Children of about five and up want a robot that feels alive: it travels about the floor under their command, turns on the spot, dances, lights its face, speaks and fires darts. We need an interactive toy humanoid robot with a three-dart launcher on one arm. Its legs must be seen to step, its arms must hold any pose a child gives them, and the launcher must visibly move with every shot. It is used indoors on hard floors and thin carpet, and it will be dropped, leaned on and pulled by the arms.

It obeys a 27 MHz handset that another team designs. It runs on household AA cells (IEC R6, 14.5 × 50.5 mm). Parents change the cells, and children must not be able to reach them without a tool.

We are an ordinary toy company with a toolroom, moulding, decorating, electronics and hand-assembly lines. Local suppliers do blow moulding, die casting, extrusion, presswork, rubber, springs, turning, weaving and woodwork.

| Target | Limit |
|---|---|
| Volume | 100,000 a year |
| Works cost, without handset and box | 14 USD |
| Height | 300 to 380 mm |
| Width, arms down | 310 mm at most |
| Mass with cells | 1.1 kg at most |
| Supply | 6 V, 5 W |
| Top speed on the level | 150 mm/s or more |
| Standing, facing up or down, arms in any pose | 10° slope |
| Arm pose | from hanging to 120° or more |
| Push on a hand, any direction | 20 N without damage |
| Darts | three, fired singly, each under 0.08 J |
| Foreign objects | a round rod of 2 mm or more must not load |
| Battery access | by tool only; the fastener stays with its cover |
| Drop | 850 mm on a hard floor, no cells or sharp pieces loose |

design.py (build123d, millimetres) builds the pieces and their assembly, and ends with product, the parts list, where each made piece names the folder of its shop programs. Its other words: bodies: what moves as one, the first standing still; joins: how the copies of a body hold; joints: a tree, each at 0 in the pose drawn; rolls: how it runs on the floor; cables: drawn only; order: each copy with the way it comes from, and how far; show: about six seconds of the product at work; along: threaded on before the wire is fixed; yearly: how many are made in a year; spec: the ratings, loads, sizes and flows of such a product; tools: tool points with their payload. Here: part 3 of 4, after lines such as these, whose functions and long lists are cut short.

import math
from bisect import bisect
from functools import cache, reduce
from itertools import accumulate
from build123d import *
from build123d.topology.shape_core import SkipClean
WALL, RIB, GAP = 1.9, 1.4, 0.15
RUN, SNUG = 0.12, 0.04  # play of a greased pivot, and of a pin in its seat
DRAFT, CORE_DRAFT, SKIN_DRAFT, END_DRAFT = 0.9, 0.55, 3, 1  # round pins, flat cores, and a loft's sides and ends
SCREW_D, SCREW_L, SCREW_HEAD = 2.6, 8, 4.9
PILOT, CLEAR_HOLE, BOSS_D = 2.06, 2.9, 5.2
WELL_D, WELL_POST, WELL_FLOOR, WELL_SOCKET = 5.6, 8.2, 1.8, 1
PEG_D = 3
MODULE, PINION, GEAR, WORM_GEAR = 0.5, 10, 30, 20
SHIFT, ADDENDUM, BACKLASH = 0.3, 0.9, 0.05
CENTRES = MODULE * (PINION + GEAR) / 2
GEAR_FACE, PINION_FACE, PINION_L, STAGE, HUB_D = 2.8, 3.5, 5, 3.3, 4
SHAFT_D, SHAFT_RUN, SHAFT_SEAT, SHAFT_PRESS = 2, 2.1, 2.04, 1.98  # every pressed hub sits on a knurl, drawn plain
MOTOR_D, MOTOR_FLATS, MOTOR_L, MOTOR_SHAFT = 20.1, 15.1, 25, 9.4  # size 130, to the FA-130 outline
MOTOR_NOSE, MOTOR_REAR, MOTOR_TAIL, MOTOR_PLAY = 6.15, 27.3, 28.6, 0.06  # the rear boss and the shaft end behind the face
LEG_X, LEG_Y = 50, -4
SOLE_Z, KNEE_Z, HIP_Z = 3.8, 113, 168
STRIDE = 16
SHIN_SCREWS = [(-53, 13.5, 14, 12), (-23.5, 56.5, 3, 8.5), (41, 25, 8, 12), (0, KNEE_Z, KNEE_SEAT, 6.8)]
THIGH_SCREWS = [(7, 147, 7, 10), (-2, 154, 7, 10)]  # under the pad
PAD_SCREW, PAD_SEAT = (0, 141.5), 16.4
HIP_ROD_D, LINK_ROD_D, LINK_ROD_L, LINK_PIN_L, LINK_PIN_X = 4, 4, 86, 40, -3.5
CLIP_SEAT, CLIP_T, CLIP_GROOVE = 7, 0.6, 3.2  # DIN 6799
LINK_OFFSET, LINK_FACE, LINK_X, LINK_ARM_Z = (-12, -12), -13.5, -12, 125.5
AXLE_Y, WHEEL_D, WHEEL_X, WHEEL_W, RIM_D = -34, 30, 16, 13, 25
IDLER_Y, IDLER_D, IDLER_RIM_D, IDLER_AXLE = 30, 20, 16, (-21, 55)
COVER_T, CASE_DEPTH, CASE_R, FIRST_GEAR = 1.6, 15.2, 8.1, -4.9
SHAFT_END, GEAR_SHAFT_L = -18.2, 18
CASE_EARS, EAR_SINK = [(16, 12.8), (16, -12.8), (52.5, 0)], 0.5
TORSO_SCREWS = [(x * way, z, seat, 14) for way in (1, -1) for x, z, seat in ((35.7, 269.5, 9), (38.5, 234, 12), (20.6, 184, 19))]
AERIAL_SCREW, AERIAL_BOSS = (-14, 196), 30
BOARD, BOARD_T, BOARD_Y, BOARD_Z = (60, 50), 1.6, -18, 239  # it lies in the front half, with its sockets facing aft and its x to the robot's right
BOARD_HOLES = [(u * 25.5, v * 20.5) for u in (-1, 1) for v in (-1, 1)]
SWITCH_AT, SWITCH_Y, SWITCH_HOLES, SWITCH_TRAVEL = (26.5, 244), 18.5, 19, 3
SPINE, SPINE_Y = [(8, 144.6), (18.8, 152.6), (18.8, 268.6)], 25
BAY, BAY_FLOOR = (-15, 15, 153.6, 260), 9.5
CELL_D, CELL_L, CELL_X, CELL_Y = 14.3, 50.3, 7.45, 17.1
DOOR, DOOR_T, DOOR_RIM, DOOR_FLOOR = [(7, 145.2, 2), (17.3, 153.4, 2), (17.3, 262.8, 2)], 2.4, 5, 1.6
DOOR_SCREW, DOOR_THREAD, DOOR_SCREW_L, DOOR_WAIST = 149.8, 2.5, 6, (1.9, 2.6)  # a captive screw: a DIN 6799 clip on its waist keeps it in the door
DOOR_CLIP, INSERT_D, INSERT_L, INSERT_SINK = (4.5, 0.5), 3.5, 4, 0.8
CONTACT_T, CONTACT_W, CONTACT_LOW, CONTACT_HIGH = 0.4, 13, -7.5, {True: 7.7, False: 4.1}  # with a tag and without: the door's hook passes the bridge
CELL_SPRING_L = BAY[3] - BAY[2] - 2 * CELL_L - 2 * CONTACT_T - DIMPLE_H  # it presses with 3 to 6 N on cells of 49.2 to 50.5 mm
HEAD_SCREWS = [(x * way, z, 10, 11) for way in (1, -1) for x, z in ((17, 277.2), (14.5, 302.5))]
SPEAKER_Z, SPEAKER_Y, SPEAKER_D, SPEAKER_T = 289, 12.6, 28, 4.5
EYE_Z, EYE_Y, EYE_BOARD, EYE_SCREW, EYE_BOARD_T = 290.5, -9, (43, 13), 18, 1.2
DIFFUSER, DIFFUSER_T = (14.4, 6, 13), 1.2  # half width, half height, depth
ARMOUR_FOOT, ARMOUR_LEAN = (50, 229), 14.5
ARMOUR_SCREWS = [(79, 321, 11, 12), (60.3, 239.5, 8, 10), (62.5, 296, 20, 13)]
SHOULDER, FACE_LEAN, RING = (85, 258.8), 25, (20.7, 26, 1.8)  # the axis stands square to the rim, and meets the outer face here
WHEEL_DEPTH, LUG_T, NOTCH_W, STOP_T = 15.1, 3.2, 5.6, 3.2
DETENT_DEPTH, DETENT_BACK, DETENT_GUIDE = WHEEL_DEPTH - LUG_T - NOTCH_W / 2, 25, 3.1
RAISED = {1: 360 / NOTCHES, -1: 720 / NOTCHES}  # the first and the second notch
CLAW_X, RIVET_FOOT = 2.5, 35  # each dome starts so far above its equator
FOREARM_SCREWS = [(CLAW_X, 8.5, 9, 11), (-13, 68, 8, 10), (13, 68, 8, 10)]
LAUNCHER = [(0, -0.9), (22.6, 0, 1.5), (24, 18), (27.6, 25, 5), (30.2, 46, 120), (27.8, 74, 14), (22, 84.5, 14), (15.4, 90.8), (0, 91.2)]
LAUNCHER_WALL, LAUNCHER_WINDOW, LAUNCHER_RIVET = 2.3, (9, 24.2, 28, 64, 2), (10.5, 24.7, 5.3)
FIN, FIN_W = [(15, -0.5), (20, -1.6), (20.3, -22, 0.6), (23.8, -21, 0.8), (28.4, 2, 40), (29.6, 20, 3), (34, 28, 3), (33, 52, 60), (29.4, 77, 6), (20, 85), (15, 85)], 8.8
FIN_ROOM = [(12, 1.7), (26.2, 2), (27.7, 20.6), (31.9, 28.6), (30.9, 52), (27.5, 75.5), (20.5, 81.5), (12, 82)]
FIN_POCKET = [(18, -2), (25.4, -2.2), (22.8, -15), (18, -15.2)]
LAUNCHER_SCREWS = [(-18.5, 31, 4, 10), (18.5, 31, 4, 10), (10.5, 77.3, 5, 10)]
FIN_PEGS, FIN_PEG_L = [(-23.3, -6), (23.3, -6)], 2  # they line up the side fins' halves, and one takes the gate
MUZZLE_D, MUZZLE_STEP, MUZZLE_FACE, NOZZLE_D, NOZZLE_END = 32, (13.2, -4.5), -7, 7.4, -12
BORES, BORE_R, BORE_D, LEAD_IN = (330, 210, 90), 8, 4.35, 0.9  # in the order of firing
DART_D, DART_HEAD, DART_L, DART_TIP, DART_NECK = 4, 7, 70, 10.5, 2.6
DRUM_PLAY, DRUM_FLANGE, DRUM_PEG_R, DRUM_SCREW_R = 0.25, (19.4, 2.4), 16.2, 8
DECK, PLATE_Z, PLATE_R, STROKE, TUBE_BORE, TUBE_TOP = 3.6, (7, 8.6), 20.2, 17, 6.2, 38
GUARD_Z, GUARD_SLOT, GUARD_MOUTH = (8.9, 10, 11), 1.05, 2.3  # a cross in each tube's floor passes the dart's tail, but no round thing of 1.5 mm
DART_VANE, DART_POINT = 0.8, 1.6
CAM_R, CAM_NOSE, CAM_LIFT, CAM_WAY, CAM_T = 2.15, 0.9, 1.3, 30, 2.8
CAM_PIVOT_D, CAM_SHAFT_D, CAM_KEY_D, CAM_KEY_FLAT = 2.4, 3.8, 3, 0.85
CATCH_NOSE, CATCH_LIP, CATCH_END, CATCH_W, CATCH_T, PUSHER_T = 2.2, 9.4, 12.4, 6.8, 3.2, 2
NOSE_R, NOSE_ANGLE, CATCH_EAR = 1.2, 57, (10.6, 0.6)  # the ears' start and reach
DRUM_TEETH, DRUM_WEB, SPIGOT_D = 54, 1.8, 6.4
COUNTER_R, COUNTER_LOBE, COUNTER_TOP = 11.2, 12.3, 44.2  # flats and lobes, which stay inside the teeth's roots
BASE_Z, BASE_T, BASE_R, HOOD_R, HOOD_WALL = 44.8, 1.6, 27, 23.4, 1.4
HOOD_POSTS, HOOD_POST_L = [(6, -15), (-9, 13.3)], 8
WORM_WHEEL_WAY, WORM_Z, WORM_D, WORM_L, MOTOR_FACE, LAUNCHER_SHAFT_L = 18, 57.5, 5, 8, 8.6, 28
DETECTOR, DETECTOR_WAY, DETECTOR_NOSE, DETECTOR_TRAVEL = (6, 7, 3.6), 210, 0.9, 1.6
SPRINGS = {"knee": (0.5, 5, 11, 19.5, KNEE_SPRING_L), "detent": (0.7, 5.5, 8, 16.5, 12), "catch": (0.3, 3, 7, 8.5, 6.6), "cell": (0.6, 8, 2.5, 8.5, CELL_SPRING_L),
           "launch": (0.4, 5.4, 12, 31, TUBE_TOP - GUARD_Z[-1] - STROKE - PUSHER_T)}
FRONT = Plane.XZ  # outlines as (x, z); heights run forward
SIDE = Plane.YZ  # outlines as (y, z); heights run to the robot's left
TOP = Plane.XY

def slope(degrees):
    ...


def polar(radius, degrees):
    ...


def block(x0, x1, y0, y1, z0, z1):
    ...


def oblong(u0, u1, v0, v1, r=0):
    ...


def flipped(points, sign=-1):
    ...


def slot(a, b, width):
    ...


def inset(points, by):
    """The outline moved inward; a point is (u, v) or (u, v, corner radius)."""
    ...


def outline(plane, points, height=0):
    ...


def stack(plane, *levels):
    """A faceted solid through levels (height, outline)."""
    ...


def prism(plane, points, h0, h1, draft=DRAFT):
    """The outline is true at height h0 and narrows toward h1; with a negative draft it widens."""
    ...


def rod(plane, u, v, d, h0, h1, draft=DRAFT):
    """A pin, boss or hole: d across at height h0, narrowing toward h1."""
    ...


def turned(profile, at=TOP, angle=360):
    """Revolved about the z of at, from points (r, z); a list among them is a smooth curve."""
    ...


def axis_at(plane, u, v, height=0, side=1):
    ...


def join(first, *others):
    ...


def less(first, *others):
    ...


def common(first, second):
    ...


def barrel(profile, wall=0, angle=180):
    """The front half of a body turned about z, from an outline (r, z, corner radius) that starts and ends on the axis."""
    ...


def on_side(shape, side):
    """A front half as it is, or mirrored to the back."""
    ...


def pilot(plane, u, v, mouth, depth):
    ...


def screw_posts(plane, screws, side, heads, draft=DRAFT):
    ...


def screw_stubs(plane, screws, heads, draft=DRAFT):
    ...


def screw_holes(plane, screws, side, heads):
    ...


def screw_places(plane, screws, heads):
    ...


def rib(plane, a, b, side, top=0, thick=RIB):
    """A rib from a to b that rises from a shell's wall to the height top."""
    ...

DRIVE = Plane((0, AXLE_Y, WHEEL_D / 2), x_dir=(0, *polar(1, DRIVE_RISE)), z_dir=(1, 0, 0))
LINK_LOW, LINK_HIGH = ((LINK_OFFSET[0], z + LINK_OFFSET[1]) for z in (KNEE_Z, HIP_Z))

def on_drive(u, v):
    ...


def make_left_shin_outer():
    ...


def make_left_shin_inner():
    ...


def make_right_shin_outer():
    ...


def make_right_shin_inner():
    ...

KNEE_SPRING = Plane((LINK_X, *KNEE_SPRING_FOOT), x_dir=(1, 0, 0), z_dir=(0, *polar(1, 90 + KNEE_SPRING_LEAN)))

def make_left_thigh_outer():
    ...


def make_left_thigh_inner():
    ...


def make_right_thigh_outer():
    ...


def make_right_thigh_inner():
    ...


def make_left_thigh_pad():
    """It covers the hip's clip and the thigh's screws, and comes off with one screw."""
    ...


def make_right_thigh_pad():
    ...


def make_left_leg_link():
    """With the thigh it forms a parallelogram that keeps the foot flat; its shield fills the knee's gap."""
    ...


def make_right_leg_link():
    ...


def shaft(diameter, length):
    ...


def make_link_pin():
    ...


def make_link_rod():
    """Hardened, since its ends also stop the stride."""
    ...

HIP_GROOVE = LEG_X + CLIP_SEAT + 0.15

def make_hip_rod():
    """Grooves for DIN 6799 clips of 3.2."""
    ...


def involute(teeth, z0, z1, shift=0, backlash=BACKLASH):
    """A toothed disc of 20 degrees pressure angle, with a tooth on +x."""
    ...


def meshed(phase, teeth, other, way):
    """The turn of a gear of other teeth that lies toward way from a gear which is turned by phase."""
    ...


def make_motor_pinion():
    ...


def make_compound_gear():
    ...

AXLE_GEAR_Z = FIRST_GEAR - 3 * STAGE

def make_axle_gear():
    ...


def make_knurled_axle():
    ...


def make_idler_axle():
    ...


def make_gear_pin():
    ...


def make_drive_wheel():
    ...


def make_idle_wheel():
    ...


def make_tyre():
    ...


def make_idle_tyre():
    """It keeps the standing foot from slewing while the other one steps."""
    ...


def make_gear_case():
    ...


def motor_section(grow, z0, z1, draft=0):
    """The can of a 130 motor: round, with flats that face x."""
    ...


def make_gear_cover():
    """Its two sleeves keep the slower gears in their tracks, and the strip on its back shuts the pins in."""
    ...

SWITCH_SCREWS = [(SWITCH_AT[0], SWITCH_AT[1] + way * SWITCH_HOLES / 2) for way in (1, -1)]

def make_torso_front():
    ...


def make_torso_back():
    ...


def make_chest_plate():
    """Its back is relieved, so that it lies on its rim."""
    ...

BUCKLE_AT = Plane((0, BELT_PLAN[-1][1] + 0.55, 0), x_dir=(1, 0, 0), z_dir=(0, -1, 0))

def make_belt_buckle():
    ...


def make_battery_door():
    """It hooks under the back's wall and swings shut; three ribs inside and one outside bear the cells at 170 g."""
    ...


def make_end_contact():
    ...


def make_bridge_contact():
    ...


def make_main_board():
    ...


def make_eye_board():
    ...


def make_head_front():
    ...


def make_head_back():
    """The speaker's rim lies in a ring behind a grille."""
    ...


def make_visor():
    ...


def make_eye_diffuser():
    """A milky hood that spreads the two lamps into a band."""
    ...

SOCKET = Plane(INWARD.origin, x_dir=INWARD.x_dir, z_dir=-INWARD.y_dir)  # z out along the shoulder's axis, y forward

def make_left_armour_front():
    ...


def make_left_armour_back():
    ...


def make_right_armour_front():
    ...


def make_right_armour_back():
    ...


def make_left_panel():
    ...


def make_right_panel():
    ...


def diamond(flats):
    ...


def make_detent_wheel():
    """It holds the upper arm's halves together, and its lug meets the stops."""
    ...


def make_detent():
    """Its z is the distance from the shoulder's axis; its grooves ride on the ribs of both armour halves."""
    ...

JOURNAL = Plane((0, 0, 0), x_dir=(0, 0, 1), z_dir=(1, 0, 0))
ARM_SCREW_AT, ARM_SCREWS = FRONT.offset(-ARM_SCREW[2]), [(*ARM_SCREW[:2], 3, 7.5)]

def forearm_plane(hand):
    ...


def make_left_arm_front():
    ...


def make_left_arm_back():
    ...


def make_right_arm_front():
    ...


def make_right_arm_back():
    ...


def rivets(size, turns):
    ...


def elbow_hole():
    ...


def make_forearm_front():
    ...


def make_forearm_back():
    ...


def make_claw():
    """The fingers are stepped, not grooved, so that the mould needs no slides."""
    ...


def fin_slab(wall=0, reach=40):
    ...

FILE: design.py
@cache
def launcher_form(wall=0):
    """The skin of the front half with its fins, or with a wall its room."""
    shape, fin_wall = (FIN_ROOM, WALL * wall / LAUNCHER_WALL) if wall else (FIN, 0)
    fins = [prism(FRONT, flipped(shape, way), 0, FIN_W / 2 - fin_wall, 2) for way in (1, -1)] + [common(prism(SIDE, flipped(shape), -FIN_W, FIN_W, 0), fin_slab(fin_wall))]
    body = barrel(LAUNCHER, wall)
    if not wall:
        windows = [less(prism(FRONT, flipped(oblong(*LAUNCHER_WINDOW), way), 5, 40, -1), barrel(LAUNCHER, 1)) for way in (1, -1)]
        body = join(less(body, *windows), *rivets(LAUNCHER_RIVET, (45, 135)))
    return join(body, *fins)


def fin_pocket(grow=0):
    """It cores the middle fin's blade out from its inner side."""
    return common(prism(SIDE, flipped(inset(FIN_POCKET, -grow)), -FIN_W, FIN_W, 0), fin_slab(WALL - grow))


def muzzle_hole():
    return rod(TOP, 0, 0, MUZZLE_D + 2 * DRUM_PLAY, -2, DECK, 0)


def ring_rib(inner, z, side):
    return less(rib(FRONT, (-40, z), (40, z), side), rod(TOP, 0, 0, 2 * inner, z - RIB, z + RIB, 0))


def launcher_half(side):
    """The drum turns in the muzzle's hole, between the floor and a ring rib; two more ribs hold the gear base."""
    clear = RIB / 2 + 0.35
    rings = [ring_rib(PLATE_R - 1.1, PLATE_Z[1] + clear, side), *(ring_rib(BASE_R - 1.5, z, side) for z in (BASE_Z - clear, BASE_TOP + clear))]
    with BuildPart() as shell:
        add(on_side(launcher_form(), side))
        add(less(on_side(launcher_form(LAUNCHER_WALL), side), *rings, *screw_posts(FRONT, LAUNCHER_SCREWS, side, -1)), mode=Mode.SUBTRACT)
        if side < 0:
            add(screw_stubs(FRONT, LAUNCHER_SCREWS, -1))
            add([rod(FRONT, *p, PEG_D - 0.3, 0, -FIN_PEG_L - 0.7, 2) for p in FIN_PEGS], mode=Mode.SUBTRACT)
        else:
            add([rod(FRONT, *p, PEG_D - 0.4, 0, -FIN_PEG_L, 2) for p in FIN_PEGS])
        add([elbow_hole(), muzzle_hole(), on_side(fin_pocket(), side), *screw_holes(FRONT, LAUNCHER_SCREWS, side, -1)], mode=Mode.SUBTRACT)
    return shell.part


def make_launcher_front():
    return launcher_half(1)


def make_launcher_back():
    return launcher_half(-1)


# ---------------------------------------------------------------- the drum: muzzle, barrels, catches and darts

BORE_PLACES = [polar(BORE_R, turn) for turn in BORES]
DRUM_PEGS, DRUM_SCREWS = ([polar(r, turn + 180) for turn in BORES] for r in (DRUM_PEG_R, DRUM_SCREW_R))
CATCH_Z, CAM_Z, COCKED = DECK + 0.05, DECK + 0.3, GUARD_Z[-1] + STROKE
TUBE_D, SPIGOT_Z, BASE_TOP = TUBE_BORE + 2.9, TUBE_TOP + DRUM_WEB + 0.5, BASE_Z + BASE_T
CATCH_SEAT = CATCH_END + SPRINGS["catch"][-1]

def muzzle_room(wall):
    r, (step, shelf) = MUZZLE_D / 2, MUZZLE_STEP
    return turned([(0, MUZZLE_FACE + wall), (step - wall, MUZZLE_FACE + wall), (step - wall + 0.3, shelf + wall), (r - wall - 0.2, shelf + wall), (r - wall, DECK + 0.1), (0, DECK + 0.1)])


def muzzle_bores(grow=0):
    r, top = BORE_D / 2 + grow, DECK - LEAD_IN
    return [turned([(0, NOZZLE_END), (r + 0.4, NOZZLE_END), (r + 0.15, NOZZLE_END + 0.5), (r, top), (0, top)], axis_at(TOP, *p)) for p in BORE_PLACES]


def make_muzzle():
    """A lead-in at the inner end of each bore lets the dart's collar pass; the middle boss steadies the cam."""
    r, (step, shelf), (rim, flange) = MUZZLE_D / 2, MUZZLE_STEP, DRUM_FLANGE
    body = [(0, MUZZLE_FACE), (step - 0.6, MUZZLE_FACE), (step, shelf), (r - 1, shelf), (r - 0.1, shelf + 0.9), (r, flange), (rim, flange), (rim, DECK), (0, DECK)]
    with BuildPart() as muzzle:
        add([turned(body), *(rod(TOP, *p, NOZZLE_D, MUZZLE_FACE + 0.5, NOZZLE_END, 3) for p in BORE_PLACES)])
        add(less(muzzle_room(1.6), rod(TOP, 0, 0, CAM_PIVOT_D + 2.2, DECK + 0.2, MUZZLE_FACE, -DRAFT), *(rod(TOP, *p, NOZZLE_D - 0.2, DECK + 0.2, MUZZLE_FACE, -DRAFT) for p in BORE_PLACES)), mode=Mode.SUBTRACT)
        add([turned([(0, DECK), (1.17, DECK), (1.17, DECK + 3), (0.85, DECK + 3.4), (0, DECK + 3.4)], axis_at(TOP, *p)) for p in DRUM_PEGS])
        add([*muzzle_bores(), rod(TOP, 0, 0, CAM_PIVOT_D + 2 * DRUM_PLAY, DECK, MUZZLE_FACE + 2, CORE_DRAFT)], mode=Mode.SUBTRACT)
        add([rod(TOP, *p, BORE_D, DECK - LEAD_IN, DECK, -25) for p in BORE_PLACES], mode=Mode.SUBTRACT)
    return muzzle.part


def cross(width, reach):
    w = width / 2
    return [(u * x - v * y, v * x + u * y) for u, v in ((1, 0), (0, 1), (-1, 0), (0, -1)) for x, y in ((reach, -w), (reach, w), (w, w))]


def make_barrel_block():
    """Three tubes for the pushers above its plate, three channels for the catches below, whose shoulders stop the catches' ears.
    The cross in each tube's floor opens downward in a funnel, which turns the dart's pointed tail into it."""
    (low, high), (ear, reach) = PLATE_Z, CATCH_EAR
    narrow, coil = CATCH_W / 2 + GAP, SPRINGS["catch"][1] / 2 + GAP
    wide, step = narrow + reach, CATCH_END + CAM_LIFT + 0.3
    half = [(4.5, narrow + 1.2), (ear - 1.2, narrow + 1.2), (ear - 1.2, wide + 1.2), (step + 1.3, wide + 1.2), (step + 1.3, coil + 1.3), (CATCH_SEAT + 1.1, coil + 1.3)]
    inside = [(CATCH_SEAT, coil), (step, coil), (step, wide), (ear, wide), (ear, narrow), (4.5, narrow)]
    channel = prism(TOP, [*half, *((x, -y) for x, y in (*half[::-1], *inside[::-1])), *inside], low, DECK, CORE_DRAFT)
    slot_cross = cross(GUARD_SLOT, DART_NECK / 2 + 0.25)
    guard = stack(TOP, *zip(GUARD_Z, (cross(GUARD_MOUTH, DART_NECK / 2 + 0.5), slot_cross, slot_cross)))
    webs = [(polar(BORE_R, turn), polar(DRUM_SCREW_R, turn + swing)) for turn in BORES for swing in (60, -60)]
    with BuildPart() as barrels:
        add(rod(TOP, 0, 0, 2 * PLATE_R, low, high))
        add([common(channel, rod(TOP, 0, 0, 2 * PLATE_R - 0.1, low, DECK)).rotate(Axis.Z, turn) for turn in BORES])
        add([*(rod(TOP, *p, TUBE_D, TUBE_TOP, high, -0.7) for p in BORE_PLACES), *(rod(TOP, *p, BOSS_D, TUBE_TOP, high, -CORE_DRAFT) for p in DRUM_SCREWS)])
        add([prism(TOP, [p[:2] for p in slot(*ends, 2.4)], TUBE_TOP, high, -CORE_DRAFT) for ends in webs])
        add([rod(TOP, *p, BOSS_D, low, DECK, 2) for p in DRUM_PEGS])
        add([rod(TOP, *p, *size) for p in BORE_PLACES for size in ((TUBE_BORE, GUARD_Z[-1], TUBE_TOP, -0.7), (BORE_D, low, GUARD_Z[0], 0))], mode=Mode.SUBTRACT)
        add([guard.translate((BORE_R, 0, 0)).rotate(Axis.Z, turn) for turn in BORES], mode=Mode.SUBTRACT)
        add([rod(TOP, 0, 0, CAM_SHAFT_D + 2 * DRUM_PLAY, low, high, 0), *(rod(TOP, *p, 2.5, DECK, low + 0.6, 0) for p in DRUM_PEGS)], mode=Mode.SUBTRACT)
        add([pilot(TOP, *p, TUBE_TOP, -9) for p in DRUM_SCREWS], mode=Mode.SUBTRACT)
    return barrels.part


def catch_window(grow=0):
    """The dart's collar runs up the slope and lifts the lip."""
    half, inner = DART_D / 2 + 0.25 + grow, BORE_R - DART_D / 2 - CAM_LIFT - 0.2 - grow
    return prism(FRONT, [(inner, 0), (CATCH_LIP + 0.9 + grow, 0), (CATCH_LIP + grow, CATCH_T - 1.2), (CATCH_LIP + grow, CATCH_T), (inner, CATCH_T)], -half, half, 0)


def make_catch():
    """As the drum carries it past the cam, its nose is pushed outward, and its lip lets the dart's collar go 26 degrees before the lobe's peak."""
    apex = CATCH_NOSE + NOSE_R - NOSE_R / math.sin(math.radians(NOSE_ANGLE))
    (ear, reach), wide = CATCH_EAR, CATCH_W / 2
    half = [(apex + wide / slope(NOSE_ANGLE), wide, 0.4), (ear, wide, 0), (ear, wide + reach, 0), (CATCH_END, wide + reach, 0.4)]
    with BuildPart() as catch:
        add(prism(TOP, [(apex, 0, NOSE_R), *half, *((x, -y, r) for x, y, r in reversed(half))], 0, CATCH_T, CORE_DRAFT))
        add(catch_window(), mode=Mode.SUBTRACT)
    return catch.part


def cam_key(z0, z1, grow=0):
    """The D-shaped end of the cam's shaft, with its flat toward +x."""
    return less(rod(TOP, 0, 0, CAM_KEY_D + 2 * grow, z0, z1, 0), block(CAM_KEY_FLAT + grow, CAM_KEY_D, -CAM_KEY_D, CAM_KEY_D, z0, z1))


def make_firing_cam():
    """It stands still, keyed in the gear base, and its one lobe frees the three catches in turn."""
    centre = CAM_R + CAM_LIFT - CAM_NOSE
    turn = math.degrees(math.acos((CAM_R - CAM_NOSE) / centre))
    seat, top = SPIGOT_Z - CAM_Z, BASE_TOP - CAM_Z
    with BuildPart() as cam:
        with BuildSketch():
            with BuildLine():
                base = CenterArc((0, 0), CAM_R, turn, 360 - 2 * turn)
                nose = CenterArc((centre, 0), CAM_NOSE, -turn, 2 * turn)
                Line(base @ 1, nose @ 0)
                Line(nose @ 1, base @ 0)
            make_face()
        extrude(amount=CAM_T)
        add([rod(TOP, 0, 0, CAM_PIVOT_D, 0, -2.5, 0), rod(TOP, 0, 0, CAM_PIVOT_D, -2.5, -3, 40), rod(TOP, 0, 0, CAM_SHAFT_D, CAM_T, seat, CORE_DRAFT)])
        add(common(cam_key(seat, top), rod(TOP, 0, 0, CAM_KEY_D - 0.6, top, seat, -30)))
    return cam.part


def make_pusher():
    """It stays on its tube's floor when the dart has gone."""
    r, stem = TUBE_BORE / 2 - 0.12, SPRINGS["launch"][1] / 2 - SPRINGS["launch"][0] - 0.2
    with BuildPart() as pusher:
        add(turned([(0, 0), (r - 0.3, 0), (r, 0.3), (r, PUSHER_T), (stem, PUSHER_T), (stem - 0.2, PUSHER_T + 6), (0, PUSHER_T + 6)]))
    return pusher.part


def dart_spigot(root):
    """A barb that the tip is moulded round."""
    return [(r, root - z) for r, z in ((DART_D / 2, 0), (1.2, 0), (1.2, 3), (1.8, 3), (1.8, 4.5), (1.2, 7), (0, 7))]


def make_dart():
    """From the tail at z = 0 down to the tip; the collar lifts the catch's lip, which drops in ahead of it. The tail is fluted to a cross, and pointed like a screwdriver."""
    r, neck, flank = DART_D / 2, DART_NECK / 2, CATCH_Z + CATCH_T - COCKED
    with BuildPart() as dart:
        add(turned([(0, 0), (neck, 0), (neck, flank + 1.9), (r, flank + 0.9), (r, flank), (neck, flank), (neck, flank - CATCH_T), (r, flank - CATCH_T - 1.5), *dart_spigot(DART_TIP - DART_L)]))
        add([block(DART_VANE / 2, r, DART_VANE / 2, r, flank + 2, 0).rotate(Axis.Z, 90 * k) for k in range(4)], mode=Mode.SUBTRACT)
        add(less(rod(TOP, 0, 0, DART_D, 0, -DART_POINT, 0), stack(TOP, (0, diamond(DART_VANE + 0.2)), (-DART_POINT, diamond(DART_NECK + 0.1)))), mode=Mode.SUBTRACT)
    return dart.part


def make_dart_tip():
    """Soft, so that it spreads the dart's 0.03 J."""
    head = DART_HEAD / 2
    bulb = [(r, z - DART_TIP) for r, z in ((0, 0), (head - 1.7, 0.6), (head - 0.4, 2.7), (head, 5.5), (head - 0.4, 8.3), (DART_D / 2, DART_TIP))]
    with BuildPart() as tip:
        add(turned([bulb, *dart_spigot(0)[1:]]))
    return tip.part


# ---------------------------------------------------------------- launcher drive: a worm and a spur stage of 108 to 1

WORM_WHEEL_AT = polar(MODULE * (DRUM_TEETH + PINION) / 2, WORM_WHEEL_WAY)
WORM_WHEEL_T, WORM_HUB_L, PINION_Z = 3, 3.5, TUBE_TOP - 0.2
WORM_HUB_Z = WORM_Z - WORM_WHEEL_T / 2 - WORM_HUB_L
WORM_Y = WORM_WHEEL_AT[1] - (WORM_D + MODULE * WORM_GEAR) / 2
LAUNCHER_KNURLS = [(0, PINION_L - 0.5), (WORM_HUB_Z - PINION_Z + 0.5, WORM_Z + WORM_WHEEL_T / 2 - PINION_Z - 0.5)]
HOOD_CEILING, HOOD_SEAT = WORM_Z + MOTOR_D / 2 + MOTOR_PLAY, BASE_TOP + HOOD_POST_L
DETECTOR_AT = Plane((*polar(COUNTER_R + SNUG + DETECTOR_TRAVEL + 0.1, DETECTOR_WAY), BASE_Z), x_dir=(*polar(1, DETECTOR_WAY), 0), z_dir=(0, 0, -1))
HOOD_LEAD, HOOD_WINDOW = (-5, -16.2), (10.6, 5.3)  # the windows pass a JST PHR-4 plug


def counter(by=0):
    """Three lobes, with a flat toward each bore."""
    return inset([(*polar(2 * COUNTER_R, turn + 180), 2 * COUNTER_R - COUNTER_LOBE) for turn in BORES], by)


def make_drum_gear():
    """It closes the three tubes, between which its pilot enters, and turns on the gear base's spigot.
    Each lobe presses the detector as a dart leaves; when the detector lets go, the shorted motor stops."""
    teeth, web, hub = TUBE_TOP + GEAR_FACE, TUBE_TOP + DRUM_WEB, SPIGOT_D + 2 * GAP
    with BuildPart() as gear:
        add([involute(DRUM_TEETH, TUBE_TOP, teeth, -SHIFT), prism(TOP, counter(), teeth, COUNTER_TOP, CORE_DRAFT), rod(TOP, 0, 0, 2 * BORE_R - TUBE_D - GAP, TUBE_TOP, TUBE_TOP - 1.5, 4)])
        add(less(prism(TOP, counter(RIB), COUNTER_TOP, web), rod(TOP, 0, 0, hub + 2 * RIB, COUNTER_TOP, web, -DRAFT)), mode=Mode.SUBTRACT)
        add([rod(TOP, 0, 0, hub, web, COUNTER_TOP, -CORE_DRAFT), rod(TOP, 0, 0, CAM_SHAFT_D + 0.2, TUBE_TOP - 2, web, 0)], mode=Mode.SUBTRACT)
        add([rod(TOP, *p, CLEAR_HOLE, TUBE_TOP, web, 0) for p in DRUM_SCREWS], mode=Mode.SUBTRACT)
    return gear.part


def make_worm_wheel():
    with BuildPart() as gear:
        add([rod(TOP, 0, 0, HUB_D + 1, WORM_HUB_L, 0), involute(WORM_GEAR, WORM_HUB_L, WORM_HUB_L + WORM_WHEEL_T)])
        add(rod(TOP, 0, 0, SHAFT_PRESS, 0, WORM_HUB_L + WORM_WHEEL_T, 0), mode=Mode.SUBTRACT)
    return gear.part


def make_worm():
    """One right-hand start; the middle of a groove crosses +x at z = 0."""
    lead, pitch = math.pi * MODULE, WORM_D / 2
    root, tip = pitch - 1.2 * MODULE, pitch + 0.9 * MODULE
    flanks = [(r, lead / 4 + 0.04 + (r - pitch) * slope(20)) for r in (root, tip + 0.1)]
    with BuildPart() as worm:
        Cylinder(tip, WORM_L)
        groove = Solid.sweep(Face(outline(FRONT, [*flanks, *((r, -z) for r, z in reversed(flanks))])), Edge.make_helix(lead, lead, pitch), is_frenet=True)
        for k in range(-3, 3):
            add(Pos(0, 0, k * lead) * groove, mode=Mode.SUBTRACT)
        Cylinder(SHAFT_PRESS / 2, WORM_L, mode=Mode.SUBTRACT)
    return worm.part


def make_launcher_shaft():
    return shaft(SHAFT_D, LAUNCHER_SHAFT_L)


def lead_window(z0, z1):
    (u, v), (long, wide) = HOOD_LEAD, HOOD_WINDOW
    return prism(TOP, oblong(u - long / 2, u + long / 2, v - wide / 2, v + wide / 2, 0.6), z0, z1, 0)


def make_gear_base():
    """Its lugs lie in the side fins. Below are the spigot for drum and cam, and the detector's fence; above, a fork and a saddle hold the motor until the hood is on."""
    (long, wide, _), flat, motor = DETECTOR, MOTOR_FLATS / 2 + MOTOR_PLAY, Plane((MOTOR_FACE, WORM_Y, WORM_Z), x_dir=(0, 1, 0), z_dir=(1, 0, 0))
    cradle = [prism(TOP, oblong(x - 0.6, x + 0.6, WORM_Y - half, WORM_Y + half), WORM_Z - under, BASE_TOP, -CORE_DRAFT) for x, half, under in ((-14.5, flat + 1.4, 4), (MOTOR_FACE + 0.85, 3.1, 2))]
    seats = [Location(motor) * motor_section(MOTOR_PLAY, -MOTOR_L, 0), rod(motor, 0, 0, MOTOR_NOSE + 2 * MOTOR_PLAY, 0, 2, 0)]
    fence = [(1, wide / 2 + 0.03), (1, wide / 2 + 1.2), (long + 1.2, wide / 2 + 1.2), (long + 1.2, 2.8), (long + 0.03, 2.8), (long + 0.03, wide / 2 + 0.03)]
    lug, bearing = FIN_W / 2 - WALL - 0.25, (PINION_Z + PINION_L + GAP, WORM_HUB_Z - GAP)
    with BuildPart() as base:
        add([rod(TOP, 0, 0, 2 * BASE_R, BASE_Z, BASE_TOP), prism(TOP, oblong(-BASE_R - 3, BASE_R + 3, -lug, lug), BASE_Z, BASE_TOP)])
        add([rod(TOP, 0, 0, SPIGOT_D, BASE_Z, SPIGOT_Z + 0.4, CORE_DRAFT), rod(TOP, 0, 0, SPIGOT_D - 0.1, SPIGOT_Z + 0.4, SPIGOT_Z, 40)])
        add([*(rod(TOP, *WORM_WHEEL_AT, 4.6, end, BASE_Z, -DRAFT) for end in bearing), *(rod(TOP, *p, BOSS_D, HOOD_SEAT, BASE_TOP, -DRAFT) for p in HOOD_POSTS)])
        add([less(post, seat) for post, seat in zip(cradle, seats)])
        add([prism(DETECTOR_AT, [(u, way * v) for u, v in fence], 0, 2.5, 0) for way in (1, -1)])
        add([rod(TOP, *WORM_WHEEL_AT, SHAFT_RUN, BASE_Z, end, -CORE_DRAFT) for end in bearing], mode=Mode.SUBTRACT)
        add([cam_key(SPIGOT_Z, BASE_TOP, -0.02).rotate(Axis.Z, CAM_WAY), lead_window(BASE_Z, BASE_TOP), *(pilot(TOP, *p, HOOD_SEAT, -HOOD_POST_L) for p in HOOD_POSTS)], mode=Mode.SUBTRACT)
    return base.part


def hood_room(thin=0):
    return rod(TOP, 0, 0, 2 * (HOOD_R - HOOD_WALL + thin), BASE_TOP - 0.1, HOOD_CEILING + thin)


def make_gear_hood():
    """Its rear rib bears on the motor's rear boss, above the shaft's end."""
    flat, nose, rear, top = MOTOR_FLATS / 2 + 0.03, MOTOR_NOSE / 2 + MOTOR_PLAY, MOTOR_FACE - MOTOR_REAR - GAP, HOOD_CEILING + HOOD_WALL
    sides = [prism(TOP, oblong(-12, -1, WORM_Y + way * (flat + 0.15), WORM_Y + way * (flat + 1.3)), WORM_Z - 4, top, -CORE_DRAFT) for way in (1, -1)]
    ends = [prism(TOP, oblong(x0, x1, WORM_Y - half, WORM_Y + half), WORM_Z + low, top, -CORE_DRAFT)
            for x0, x1, half, low in ((MOTOR_FACE + GAP, MOTOR_FACE + 1.3, 5.5, -1.8), (-HOOD_R, rear, 0.6, SHAFT_D))]
    notch = prism(SIDE, oblong(WORM_Y - nose, WORM_Y + nose, WORM_Z - 6, WORM_Z + nose, nose - 0.1), MOTOR_FACE - 1, MOTOR_FACE + 2, 0)
    thrust = WORM_Z + WORM_WHEEL_T / 2 + 0.5
    posts = [*(rod(TOP, *p, WELL_POST - 0.4, HOOD_SEAT - WELL_SOCKET, top, -CORE_DRAFT) for p in HOOD_POSTS), rod(TOP, *WORM_WHEEL_AT, 4.4, thrust, top, -CORE_DRAFT)]
    well = [(BOSS_D + 0.1, HOOD_SEAT, HOOD_SEAT - WELL_SOCKET, -8), (CLEAR_HOLE, HOOD_SEAT, HOOD_SEAT + WELL_FLOOR, 0), (WELL_D - 0.2, HOOD_SEAT + WELL_FLOOR, top, -CORE_DRAFT)]
    with BuildPart() as hood:
        add(rod(TOP, 0, 0, 2 * HOOD_R, BASE_TOP, top))
        add(less(hood_room(), *sides, less(ends[0], notch), ends[1], *posts), mode=Mode.SUBTRACT)
        add(rod(TOP, *WORM_WHEEL_AT, SHAFT_RUN, PINION_Z + LAUNCHER_SHAFT_L + 0.6, thrust, -CORE_DRAFT), mode=Mode.SUBTRACT)
        add([*(rod(TOP, *p, *size) for p in HOOD_POSTS for size in well), lead_window(HOOD_CEILING - 0.1, top)], mode=Mode.SUBTRACT)
    return hood.part


# ---------------------------------------------------------------- bought parts and springs

MOTOR_TAGS = [(0, way * 7.5, -MOTOR_L - 1.2) for way in (1, -1)]
SPEAKER_TAGS = [(way * 4, 10, 3.6) for way in (1, -1)]
SWITCH_TAGS = [(0, v, -9) for v in (-3.5, 0, 3.5)]
DETECTOR_TAGS = [(DETECTOR[0] + 2, way * 1.6, DETECTOR[2] / 2) for way in (1, -1)]


def make_screw():
    with BuildPart() as screw:
        add(turned([(0, -SCREW_L), (0.25, -SCREW_L), (SCREW_D / 2, 2.1 - SCREW_L), (SCREW_D / 2, 0), (SCREW_HEAD / 2, 0), (SCREW_HEAD / 2, 1.25), (1.65, 2.15), (0, 2.15)]))
        add([block(-1.3, 1.3, -0.3, 0.3, 1, 3), block(-0.3, 0.3, -1.3, 1.3, 1, 3)], mode=Mode.SUBTRACT)
    return screw.part


def make_door_screw():
    r, (waist, long) = DOOR_THREAD / 2, DOOR_WAIST
    with BuildPart() as screw:
        add(turned([(0, -DOOR_SCREW_L), (r - 0.3, -DOOR_SCREW_L), (r, 0.3 - DOOR_SCREW_L), (r, -long), (waist / 2, -long), (waist / 2, 0), (2 * r, 0), (2 * r, 1), (1.45, 2.1), (0, 2.1)]))
        add([block(-1.3, 1.3, -0.3, 0.3, 1, 3), block(-0.3, 0.3, -1.3, 1.3, 1, 3)], mode=Mode.SUBTRACT)
    return screw.part


def make_insert():
    with BuildPart() as insert:
        with BuildSketch():
            Circle(INSERT_D / 2)
            Circle(DOOR_THREAD / 2, mode=Mode.SUBTRACT)
        extrude(amount=-INSERT_L)
    return insert.part


def e_clip(groove, outside, thickness):
    with BuildPart() as clip:
        with BuildSketch():
            Circle(outside / 2)
            Circle(groove / 2, mode=Mode.SUBTRACT)
            Rectangle(outside, 0.9 * groove, align=(Align.MIN, Align.CENTER), mode=Mode.SUBTRACT)
        extrude(amount=thickness)
    return clip.part


def make_clip():
    return e_clip(CLIP_GROOVE, 7, CLIP_T)


def make_door_clip():
    return e_clip(DOOR_WAIST[0], *DOOR_CLIP)


def make_cell():
    r, top = CELL_D / 2, CELL_L - 1.2
    with BuildPart() as cell:
        add(turned([(0, 0), (r - 0.4, 0), (r, 0.5), (r, top - 0.5), (r - 0.4, top), (2.55, top), (2.55, CELL_L), (0, CELL_L)]))
    return cell.part


def make_motor():
    with BuildPart() as motor:
        add([motor_section(0, -MOTOR_L, 0), rod(TOP, 0, 0, 10, -MOTOR_L, -MOTOR_REAR, 0), rod(TOP, 0, 0, MOTOR_NOSE, 0, 1.6, 0)])
        add([block(-1, 1, y - 0.2, y + 0.2, -MOTOR_L, z - 0.3) for _, y, z in MOTOR_TAGS])
        add([rod(TOP, 0, 0, SHAFT_D + 0.06, -MOTOR_TAIL, 2, 0), rod(TOP, 0, 0, 13, -19.1, -2.9, 0)], mode=Mode.SUBTRACT)
    return motor.part


def make_rotor():
    with BuildPart() as rotor:
        add([rod(TOP, 0, 0, SHAFT_D, -MOTOR_TAIL, MOTOR_SHAFT, 0), rod(TOP, 0, 0, 12.6, -19, -3, 0)])
    return rotor.part


def make_speaker():
    r = SPEAKER_D / 2
    with BuildPart() as speaker:
        add(turned([(0, 1.2), (r - 1.5, 0.4), (r - 1.5, 0), (r, 0), (r, 2.2), (8, 2.8), (8, SPEAKER_T), (0, SPEAKER_T)]))
        add([block(x - 1, x + 1, y - 1, y + 1, 2.2, z) for x, y, z in SPEAKER_TAGS])
    return speaker.part


def switch_way(grow, travel):
    return [block(-half - grow, half + grow, -half - grow - SWITCH_TRAVEL / 2, half + grow - SWITCH_TRAVEL / 2 + travel, *z) for half, z in ((2, (-1, 12.5)), (2.6, (-3 - grow, -1 + grow)))]


def make_switch():
    with BuildPart() as switch:
        add([block(-3.4, 3.4, -SWITCH_HOLES / 2 - 2.5, SWITCH_HOLES / 2 + 2.5, -0.5, 0), block(-3.4, 3.4, -6.2, 6.2, -6, 0), *(block(-0.8, 0.8, y - 0.2, y + 0.2, -6, z - 0.5) for _, y, z in SWITCH_TAGS)])
        add([*switch_way(0.02, SWITCH_TRAVEL), *(rod(TOP, 0, way * SWITCH_HOLES / 2, CLEAR_HOLE, -1, 1, 0) for way in (1, -1))], mode=Mode.SUBTRACT)
    return switch.part


def make_switch_slider():
    with BuildPart() as slider:
        add(switch_way(0, 0))
    return slider.part


def detector_way(grow, travel):
    middle, start = DETECTOR[2] / 2, -DETECTOR_TRAVEL - 0.1
    return [prism(TOP, oblong(start, 2.5 + travel, -1 - grow, 1 + grow, DETECTOR_NOSE), middle - 0.8 - grow, middle + 0.8 + grow, 0), block(1.5 - grow, 2.5 + travel, -1.6 - grow, 1.6 + grow, middle - 0.8 - grow, middle + 0.8 + grow)]


def make_detector():
    long, wide, high = DETECTOR
    with BuildPart() as detector:
        add([block(0, long, -wide / 2, wide / 2, 0, high), *(block(long, x + 0.5, y - 0.5, y + 0.5, z - 0.15, z + 0.15) for x, y, z in DETECTOR_TAGS)])
        add(detector_way(0.02, DETECTOR_TRAVEL), mode=Mode.SUBTRACT)
    return detector.part


def make_detector_plunger():
    with BuildPart() as plunger:
        add(detector_way(0, 0))
    return plunger.part


def coil(name):
    wire, outer, *_, fitted = SPRINGS[name]
    with BuildPart() as spring:
        with BuildSketch():
            Circle(outer / 2)
            Circle(outer / 2 - wire, mode=Mode.SUBTRACT)
        extrude(amount=fitted)
    return spring.part


def make_knee_spring():
    return coil("knee")


def make_detent_spring():
    return coil("detent")


def make_catch_spring():
    return coil("catch")


def make_cell_spring():
    return coil("cell")


def make_launch_spring():
    return coil("launch")


# ---------------------------------------------------------------- where the pieces stand; of two copies the first is the left one

HANDS = {1: "left", -1: "right"}
ALONG_X = Rot(0, 90, 0)


def handed(plane, hand):
    """A plane of the left side, carried to the side of that hand."""
    origin, x_dir, z_dir = (Vector(hand * v.X, v.Y, v.Z) for v in (plane.origin, plane.x_dir, plane.z_dir))
    return Location(Plane(origin, x_dir=x_dir, z_dir=z_dir))


def point(place, *xyz):
    return [round(v, 3) for v in (place * Pos(*xyz)).position]


def way(place, *xyz):
    return [round(v, 5) for v in (place * Pos(*xyz)).position - place.position]


LEG = {hand: Pos(hand * LEG_X, LEG_Y, 0) for hand in HANDS}
FOOT_DRIVE = {hand: LEG[hand] * handed(DRIVE, hand) for hand in HANDS}
IDLER = {hand: LEG[hand] * handed(axis_at(SIDE, IDLER_Y, IDLER_D / 2), hand) for hand in HANDS}
KNEE_COIL = {hand: LEG[hand] * handed(KNEE_SPRING, hand) for hand in HANDS}
DRIVE_TURNS = list(accumulate(range(4), lambda turn, _: meshed(turn, GEAR, PINION, 0), initial=0))
DRIVE_GEARS = [Pos(k * CENTRES, 0, AXLE_GEAR_Z + k * STAGE) * Rot(0, 0, DRIVE_TURNS[k]) for k in (1, 2, 3)]

JOINT = {hand: handed(SOCKET, hand) for hand in HANDS}
ARM = {hand: Pos(hand * SHOULDER[0], 0, SHOULDER[1]) * Rot(0, hand * ARMOUR_LEAN, 0) * Rot(-RAISED[hand], 0, 0) for hand in HANDS}
DETENT = {hand: JOINT[hand] * Location(Plane((0, 0, -DETENT_DEPTH), x_dir=(0, 1, 0), z_dir=(1, 0, 0))) for hand in HANDS}
FOREARM_AT = ARM[1] * Location(forearm_plane(1))
GUN = ARM[-1] * handed(forearm_plane(-1), -1) * Rot(0, 0, 180)
BARRELS = [GUN * Rot(0, 0, turn) for turn in BORES]
WORM_WHEEL_TURN = meshed(0, DRUM_TEETH, PINION, WORM_WHEEL_WAY)
WORM_SHAFT = GUN * Pos(*WORM_WHEEL_AT, PINION_Z) * Rot(0, 0, WORM_WHEEL_TURN)
GUN_MOTOR = GUN * Location(Plane((MOTOR_FACE, WORM_Y, WORM_Z), x_dir=(0, 1, 0), z_dir=(1, 0, 0)))
WORM_AT = GUN_MOTOR * Pos(0, 0, WORM_WHEEL_AT[0] - MOTOR_FACE) * Rot(0, 0, -(WORM_WHEEL_TURN + 90) * WORM_GEAR)
MOTORS = [*(FOOT_DRIVE[hand] * Location(axis_at(TOP, 4 * CENTRES, 0, 0, -1)) for hand in HANDS), GUN_MOTOR]

BOARD_AT = Location(Plane((0, BOARD_Y, BOARD_Z), x_dir=(-1, 0, 0), z_dir=(0, 1, 0)))
DOOR_LOCK = Location(axis_at(FRONT, 0, DOOR_SCREW, -SPINE_Y, -1))
EYES_AT = Location(axis_at(FRONT, 0, EYE_Z, -EYE_Y))
SPEAKER_AT = Location(Plane((0, SPEAKER_Y, SPEAKER_Z), x_dir=(-1, 0, 0), z_dir=(0, -1, 0)))
SWITCH = Location(Plane((SWITCH_AT[0], SWITCH_Y, SWITCH_AT[1]), x_dir=(-1, 0, 0), z_dir=(0, 1, 0)))
END_CONTACTS = [Pos(hand * CELL_X, CELL_Y, BAY[2]) for hand in HANDS]
CELL_SPRINGS = [Pos(hand * CELL_X, CELL_Y, z) * Rot(90 - 90 * hand, 0, 0) * Pos(0, 0, CONTACT_T) for hand, z in zip(HANDS, BAY[2:])]
CELLS = [place * Pos(0, 0, CELL_SPRING_L + z) for place in CELL_SPRINGS for z in (0, CELL_L)]


def left_screws(place, hand, plane, screws, heads):
    return [place * handed(Plane(p), hand) for p in screw_places(plane, screws, heads)]


SCREWS = {
    **{f"{name} drive": [FOOT_DRIVE[hand] * Pos(*p, -EAR_SINK) for p in CASE_EARS] for hand, name in HANDS.items()},
    **{f"{name} shin": left_screws(LEG[hand], hand, SIDE, SHIN_SCREWS, -1) for hand, name in HANDS.items()},
    **{f"{name} thigh": left_screws(LEG[hand], hand, SIDE, THIGH_SCREWS, 1) for hand, name in HANDS.items()},
    **{f"{name} pad": [LEG[hand] * handed(axis_at(SIDE, *PAD_SCREW, PAD_SEAT + WELL_FLOOR), hand)] for hand, name in HANDS.items()},
    **{f"{name} armour": left_screws(Pos(), hand, FRONT, ARMOUR_SCREWS, -1) for hand, name in HANDS.items()},
    **{f"{name} arm": left_screws(ARM[hand], hand, ARM_SCREW_AT, ARM_SCREWS, -1) for hand, name in HANDS.items()},
    "forearm": [FOREARM_AT * p for p in screw_places(FRONT, FOREARM_SCREWS, -1)],
    "launcher": [GUN * p for p in screw_places(FRONT, LAUNCHER_SCREWS, -1)],
    "drum": [GUN * Pos(*p, TUBE_TOP + DRUM_WEB) for p in DRUM_SCREWS],
    "hood": [GUN * Pos(*p, HOOD_SEAT + WELL_FLOOR) for p in HOOD_POSTS],
    "head": screw_places(FRONT, HEAD_SCREWS, -1),
    "eyes": [EYES_AT * Pos(x, 0, EYE_BOARD_T + DIFFUSER_T) for x in (EYE_SCREW, -EYE_SCREW)],
    "aerial": [Location(axis_at(FRONT, *AERIAL_SCREW, AERIAL_BOSS, -1))],
    "switch": [Location(axis_at(FRONT, *p, 0.5 - SWITCH_Y)) for p in SWITCH_SCREWS],
    "board": [BOARD_AT * Pos(*p, BOARD_T) for p in BOARD_HOLES],
    "torso": screw_places(FRONT, TORSO_SCREWS, -1),
}


if __name__ == "__main__":
    screw, clip, cell, motor, rotor = make_screw(), make_clip(), make_cell(), make_motor(), make_rotor()
    case, cover, compound, pinion, axle_gear, axle = make_gear_case(), make_gear_cover(), make_compound_gear(), make_motor_pinion(), make_axle_gear(), make_knurled_axle()
    drive_wheel, tyre, idle_wheel, idle_tyre = make_drive_wheel(), make_tyre(), make_idle_wheel(), make_idle_tyre()
    knee_spring, end_contact, cell_spring = make_knee_spring(), make_end_contact(), make_cell_spring()
    gear_pin, idler_axle, link_pin = make_gear_pin(), make_idler_axle(), make_link_pin()
    detent_wheel, detent, detent_spring = make_detent_wheel(), make_detent(), make_detent_spring()
    catch, catch_spring, pusher, launch_spring, dart, dart_tip = make_catch(), make_catch_spring(), make_pusher(), make_launch_spring(), make_dart(), make_dart_tip()
    assembly = Compound(children=[
        Pos() * make_torso_front(),  # Torso front-1
        Pos() * make_torso_back(),  # Torso back-1
        Pos() * make_chest_plate(),  # Chest plate-1
        Location(BUCKLE_AT) * make_belt_buckle(),  # Belt buckle-1
        Pos() * make_battery_door(),  # Battery door-1
        DOOR_LOCK * Pos(0, 0, DOOR_FLOOR) * make_door_screw(),  # Door screw-1
        DOOR_LOCK * Pos(0, 0, -DOOR_CLIP[1] - 0.1) * Rot(0, 0, -90) * make_door_clip(),  # Door clip-1
        DOOR_LOCK * Pos(0, 0, -INSERT_SINK) * make_insert(),  # Door insert-1
        *[place * end_contact for place in END_CONTACTS],  # End contact

        Pos(0, CELL_Y, BAY[3]) * Rot(0, 180, 0) * make_bridge_contact(),  # Bridge contact-1
        *[place * cell_spring for place in CELL_SPRINGS],  # Cell spring
        *[place * cell for place in CELLS],  # Cell
        BOARD_AT * make_main_board(),  # Main board-1
        SWITCH * make_switch(),  # Power switch-1
        SWITCH * make_switch_slider(),  # Power switch slider-1
        SPEAKER_AT * make_speaker(),  # Speaker-1
        Pos() * make_head_front(),  # Head front-1
        Pos() * make_head_back(),  # Head back-1
        Pos() * make_visor(),  # Visor-1
        EYES_AT * make_eye_board(),  # Eye board-1
        EYES_AT * Pos(0, 0, EYE_BOARD_T) * make_eye_diffuser(),  # Eye diffuser-1
        Pos(0, LEG_Y, HIP_Z) * ALONG_X * make_hip_rod(),  # Hip rod-1
        *[Pos(hand * (HIP_GROOVE + 0.02), LEG_Y, HIP_Z) * handed(Plane(Rot(0, 90, 0) * Rot(0, 0, 180)), hand) * clip for hand in HANDS],  # Hip clip
        Pos(-LINK_ROD_L / 2, LEG_Y + LINK_HIGH[0], LINK_HIGH[1]) * ALONG_X * make_link_rod(),  # Link rod-1
        LEG[1] * make_left_thigh_outer(),  # Left thigh outer-1
        LEG[1] * make_left_thigh_inner(),  # Left thigh inner-1
        LEG[1] * make_left_thigh_pad(),  # Left thigh pad-1
        LEG[1] * make_left_leg_link(),  # Left leg link-1
        LEG[1] * make_left_shin_outer(),  # Left shin outer-1
        LEG[1] * make_left_shin_inner(),  # Left shin inner-1
        LEG[-1] * make_right_thigh_outer(),  # Right thigh outer-1
        LEG[-1] * make_right_thigh_inner(),  # Right thigh inner-1
        LEG[-1] * make_right_thigh_pad(),  # Right thigh pad-1
        LEG[-1] * make_right_leg_link(),  # Right leg link-1
        LEG[-1] * make_right_shin_outer(),  # Right shin outer-1
        LEG[-1] * make_right_shin_inner(),  # Right shin inner-1
        *[LEG[hand] * Pos(hand * LINK_PIN_X - LINK_PIN_L / 2, *LINK_LOW) * ALONG_X * link_pin for hand in HANDS],  # Link pin
        *[KNEE_COIL[hand] * knee_spring for hand in HANDS],  # Knee spring
        *[FOOT_DRIVE[hand] * case for hand in HANDS],  # Gear case
        *[FOOT_DRIVE[hand] * cover for hand in HANDS],  # Gear cover
        *[FOOT_DRIVE[hand] * Pos(k * CENTRES, 0, SHAFT_END) * gear_pin for hand in HANDS for k in (1, 2, 3)],  # Gear pin
        *[FOOT_DRIVE[hand] * place * compound for hand in HANDS for place in DRIVE_GEARS],  # Compound gear
        *[FOOT_DRIVE[hand] * Pos(0, 0, SHAFT_END) * axle for hand in HANDS],  # Knurled axle
        *[place * motor for place in MOTORS],  # Motor
        *[place * rotor for place in MOTORS],  # Motor rotor
        *[place * pinion for place in (*(FOOT_DRIVE[hand] * Pos(4 * CENTRES, 0, FIRST_GEAR - 2) * Rot(0, 0, DRIVE_TURNS[4]) for hand in HANDS), WORM_SHAFT)],  # Motor pinion
        *[FOOT_DRIVE[hand] * Pos(0, 0, AXLE_GEAR_Z) * axle_gear for hand in HANDS],  # Axle gear
        *[FOOT_DRIVE[hand] * Pos(0, 0, WHEEL_X) * drive_wheel for hand in HANDS],  # Drive wheel
        *[FOOT_DRIVE[hand] * Pos(0, 0, WHEEL_X) * tyre for hand in HANDS],  # Tyre
        *[IDLER[hand] * Pos(0, 0, IDLER_AXLE[0]) * idler_axle for hand in HANDS],  # Idler axle
        *[IDLER[hand] * Pos(0, 0, WHEEL_X) * idle_wheel for hand in HANDS],  # Idle wheel
        *[IDLER[hand] * Pos(0, 0, WHEEL_X) * idle_tyre for hand in HANDS],  # Idle tyre
        Pos() * make_left_armour_front(),  # Left armour front-1
        Pos() * make_left_armour_back(),  # Left armour back-1
        Pos() * make_left_panel(),  # Left panel-1
        Pos() * make_right_armour_front(),  # Right armour front-1
        Pos() * make_right_armour_back(),  # Right armour back-1
        Pos() * make_right_panel(),  # Right panel-1
        *[ARM[hand] * handed(JOURNAL, hand) * Pos(0, 0, -WHEEL_DEPTH) * Rot(0, 0, -45 * hand) * detent_wheel for hand in HANDS],  # Detent wheel
        *[DETENT[hand] * detent for hand in HANDS],  # Detent
        *[DETENT[hand] * Pos(0, 0, DETENT_BACK) * detent_spring for hand in HANDS],  # Detent spring
        ARM[1] * make_left_arm_front(),  # Left arm front-1
        ARM[1] * make_left_arm_back(),  # Left arm back-1
        ARM[-1] * make_right_arm_front(),  # Right arm front-1
        ARM[-1] * make_right_arm_back(),  # Right arm back-1
        FOREARM_AT * make_forearm_front(),  # Forearm front-1
        FOREARM_AT * make_forearm_back(),  # Forearm back-1
        FOREARM_AT * Pos(CLAW_X, 0, 0) * make_claw(),  # Claw-1
        GUN * make_launcher_front(),  # Launcher front-1
        GUN * make_launcher_back(),  # Launcher back-1
        GUN * make_muzzle(),  # Muzzle-1
        GUN * make_barrel_block(),  # Barrel block-1
        GUN * make_gear_base(),  # Gear base-1
        GUN * make_gear_hood(),  # Gear hood-1
        GUN * Pos(0, 0, CAM_Z) * Rot(0, 0, CAM_WAY) * make_firing_cam(),  # Firing cam-1
        GUN * make_drum_gear(),  # Drum gear-1
        WORM_SHAFT * make_launcher_shaft(),  # Launcher shaft-1
        WORM_SHAFT * Pos(0, 0, WORM_HUB_Z - PINION_Z) * make_worm_wheel(),  # Worm wheel-1
        WORM_AT * make_worm(),  # Worm-1
        GUN * Location(DETECTOR_AT) * make_detector(),  # Detector switch-1
        GUN * Location(DETECTOR_AT) * make_detector_plunger(),  # Detector plunger-1
        *[place * Pos(0, 0, CATCH_Z) * catch for place in BARRELS],  # Catch
        *[place * Pos(CATCH_END, 0, CATCH_Z + CATCH_T / 2) * ALONG_X * catch_spring for place in BARRELS],  # Catch spring
        *[place * Pos(BORE_R, 0, COCKED) * pusher for place in BARRELS],  # Pusher
        *[place * Pos(BORE_R, 0, COCKED + PUSHER_T) * launch_spring for place in BARRELS],  # Launch spring
        *[place * Pos(BORE_R, 0, COCKED) * dart for place in BARRELS],  # Dart
        *[place * Pos(BORE_R, 0, COCKED - DART_L + DART_TIP) * dart_tip for place in BARRELS],  # Dart tip
        *[place * screw for places in SCREWS.values() for place in places],  # Screw
    ])


# ---------------------------------------------------------------- the product

WHITE, BLACK, X, AFT, FORE = "white plastic", "black plastic", [1, 0, 0], [0, 1, 0], [0, -1, 0]
STEP = round(polar(HIP_Z - KNEE_Z, STRIDE)[1])
SHOTS = [(CAM_WAY - turn) % 360 for turn in BORES]
DART_FLIGHT = 60


def made(material, finish, *names, **more):
    return {name: {"folder": name.lower().replace(" ", "_"), "material": material, "finish": finish, **more} for name in names}


def copies(name, *numbers):
    return [f"{name}-{n}" for n in numbers]


def screws(joint):
    first = sum(len(SCREWS[key]) for key in list(SCREWS)[:list(SCREWS).index(joint)])
    return copies("Screw", *range(first + 1, first + 1 + len(SCREWS[joint])))


def put(names, direction=None, travel=40, **more):
    return {"put": [names] if isinstance(names, str) else names, **({"from": direction, "travel": travel} if direction else {}), **more}


def group(name, *steps):
    return {"group": name, "steps": list(steps)}


def hinge(name, on, place, **more):
    return {"name": name, "type": "hinge", "on": on, "moves": name, "at": point(place, 0, 0, 0), "axis": way(place, 0, 0, 1), **more}


def slide(name, on, place, travel, **more):
    return {**hinge(name, on, place), "type": "slide", "range": travel, **more}


def spring(copy, name, place, first, second):
    return {"copy": copy, "from": [first, point(place, 0, 0, 0)], "to": [second, point(place, 0, 0, SPRINGS[name][-1])]}


def geared(follows, drive, ratio, *pair):
    return {"follows": follows, "drive": drive, "ratio": ratio, "between": list(pair)}


def leg(hand):
    """The feet are driven in turn, each through four spur stages of 3 to 1. The standing foot's leg trails against its spring, which on a slope keeps the leg on its stop."""
    name, n, drive, out = HANDS[hand], 1 + (hand < 0), FOOT_DRIVE[hand], [hand, 0, 0]
    thigh, shin, link, wheel, idler, rotor = (f"{name} {part}" for part in ("hip", "knee", "link", "wheel", "idler", "rotor"))
    stages, numbers = [f"{name} gear {k}" for k in (1, 2, 3)], range(3 * n - 2, 3 * n + 1)
    gears, pins = copies("Compound gear", *numbers), copies("Gear pin", *numbers)
    thigh_out, thigh_in, pad, shin_out, shin_in, bar = (f"{name.title()} {part}-1" for part in ("thigh outer", "thigh inner", "thigh pad", "shin outer", "shin inner", "leg link"))
    case, cover, motor, armature, pinion, axle, axle_gear, rim, tyre, idle_axle, idle_wheel, idle_tyre, pin, coil_copy = (f"{part}-{n}" for part in (
        "Gear case", "Gear cover", "Motor", "Motor rotor", "Motor pinion", "Knurled axle", "Axle gear", "Drive wheel", "Tyre", "Idler axle", "Idle wheel", "Idle tyre", "Link pin", "Knee spring"))
    shafts = [LEG[hand] * Pos(0, *on_drive(k * CENTRES, 0)) * ALONG_X for k in range(5)]
    train = list(zip((wheel, *stages, rotor), (axle_gear, *gears, pinion)))
    inward = [-hand, 0, 0]
    return {
        "bodies": {thigh: [thigh_out, thigh_in, pad, coil_copy, *screws(f"{name} thigh"), *screws(f"{name} pad")], link: [bar], shin: [shin_out, shin_in, pin, case, cover, motor, *pins, *screws(f"{name} shin"), *screws(f"{name} drive")],
                   wheel: [axle, axle_gear, rim, tyre], idler: [idle_axle, idle_wheel, idle_tyre], rotor: [armature, pinion], **{stage: [gear] for stage, gear in zip(stages, gears)}},
        "joins": [[axle, axle_gear, "press"], [axle, rim, "press"], [tyre, rim, "press"], [idle_axle, idle_wheel, "press"], [idle_tyre, idle_wheel, "press"], [armature, pinion, "press"]],
        "joints": [hinge(thigh, "torso", LEG[hand] * Pos(0, 0, HIP_Z) * ALONG_X, range=[0, STRIDE]), hinge(shin, thigh, LEG[hand] * Pos(0, 0, KNEE_Z) * ALONG_X, range=[-STRIDE, 0]),
                   hinge(link, "torso", LEG[hand] * Pos(hand * LINK_X, *LINK_HIGH) * ALONG_X, range=[0, STRIDE]), hinge(idler, shin, LEG[hand] * Pos(0, IDLER_Y, IDLER_D / 2) * ALONG_X),
                   *(hinge(body, shin, shaft) for (body, _), shaft in zip(train, shafts))],
        "loops": [{"between": [link, shin], "at": point(LEG[hand], hand * LINK_X, *LINK_LOW), "axis": X}],
        "stops": [{"joint": thigh, "at": end, "between": [thigh_in, "Link rod-1"]} for end in (0, STRIDE)],
        "couples": [geared(fast, slow, -GEAR / PINION, small, large) for (slow, large), (fast, small) in zip(train, train[1:])],
        "springs": [spring(coil_copy, "knee", KNEE_COIL[hand], link, thigh)],
        "drives": [{"joint": wheel, "by": [motor, armature], "rated": 0.05, "peak": 0.15, "speed": 660}],
        "order": [
            group(f"{name} axle", put(axle), put(axle_gear, inward, 15)),
            group(f"{name} motor", put(cover), put([motor, armature], out), put(pinion, inward, 15)),
            group(f"{name} tyre", put(rim), put(tyre, out, 15)),
            group(f"{name} drive", put(case), put(pins, out), put(f"@{name} axle", out), *(put(gear, out, 55) for gear in gears), put(f"@{name} motor", out, 55), put(f"@{name} tyre", out, 20)),
            group(f"{name} idler", put(idle_wheel), put(idle_tyre, out, 15), put(idle_axle, inward, 20)),
            group(f"{name} leg", put(shin_in), put(pin, out), put(f"@{name} drive", out, 60), put(screws(f"{name} drive"), out, 45), put(f"@{name} idler", out),
                  put(thigh_in, out, 60), put(bar, out, 50), put(coil_copy, out), put(thigh_out, out), put(screws(f"{name} thigh"), out), put(shin_out, out, 50), put(screws(f"{name} shin"), inward, 50))]}
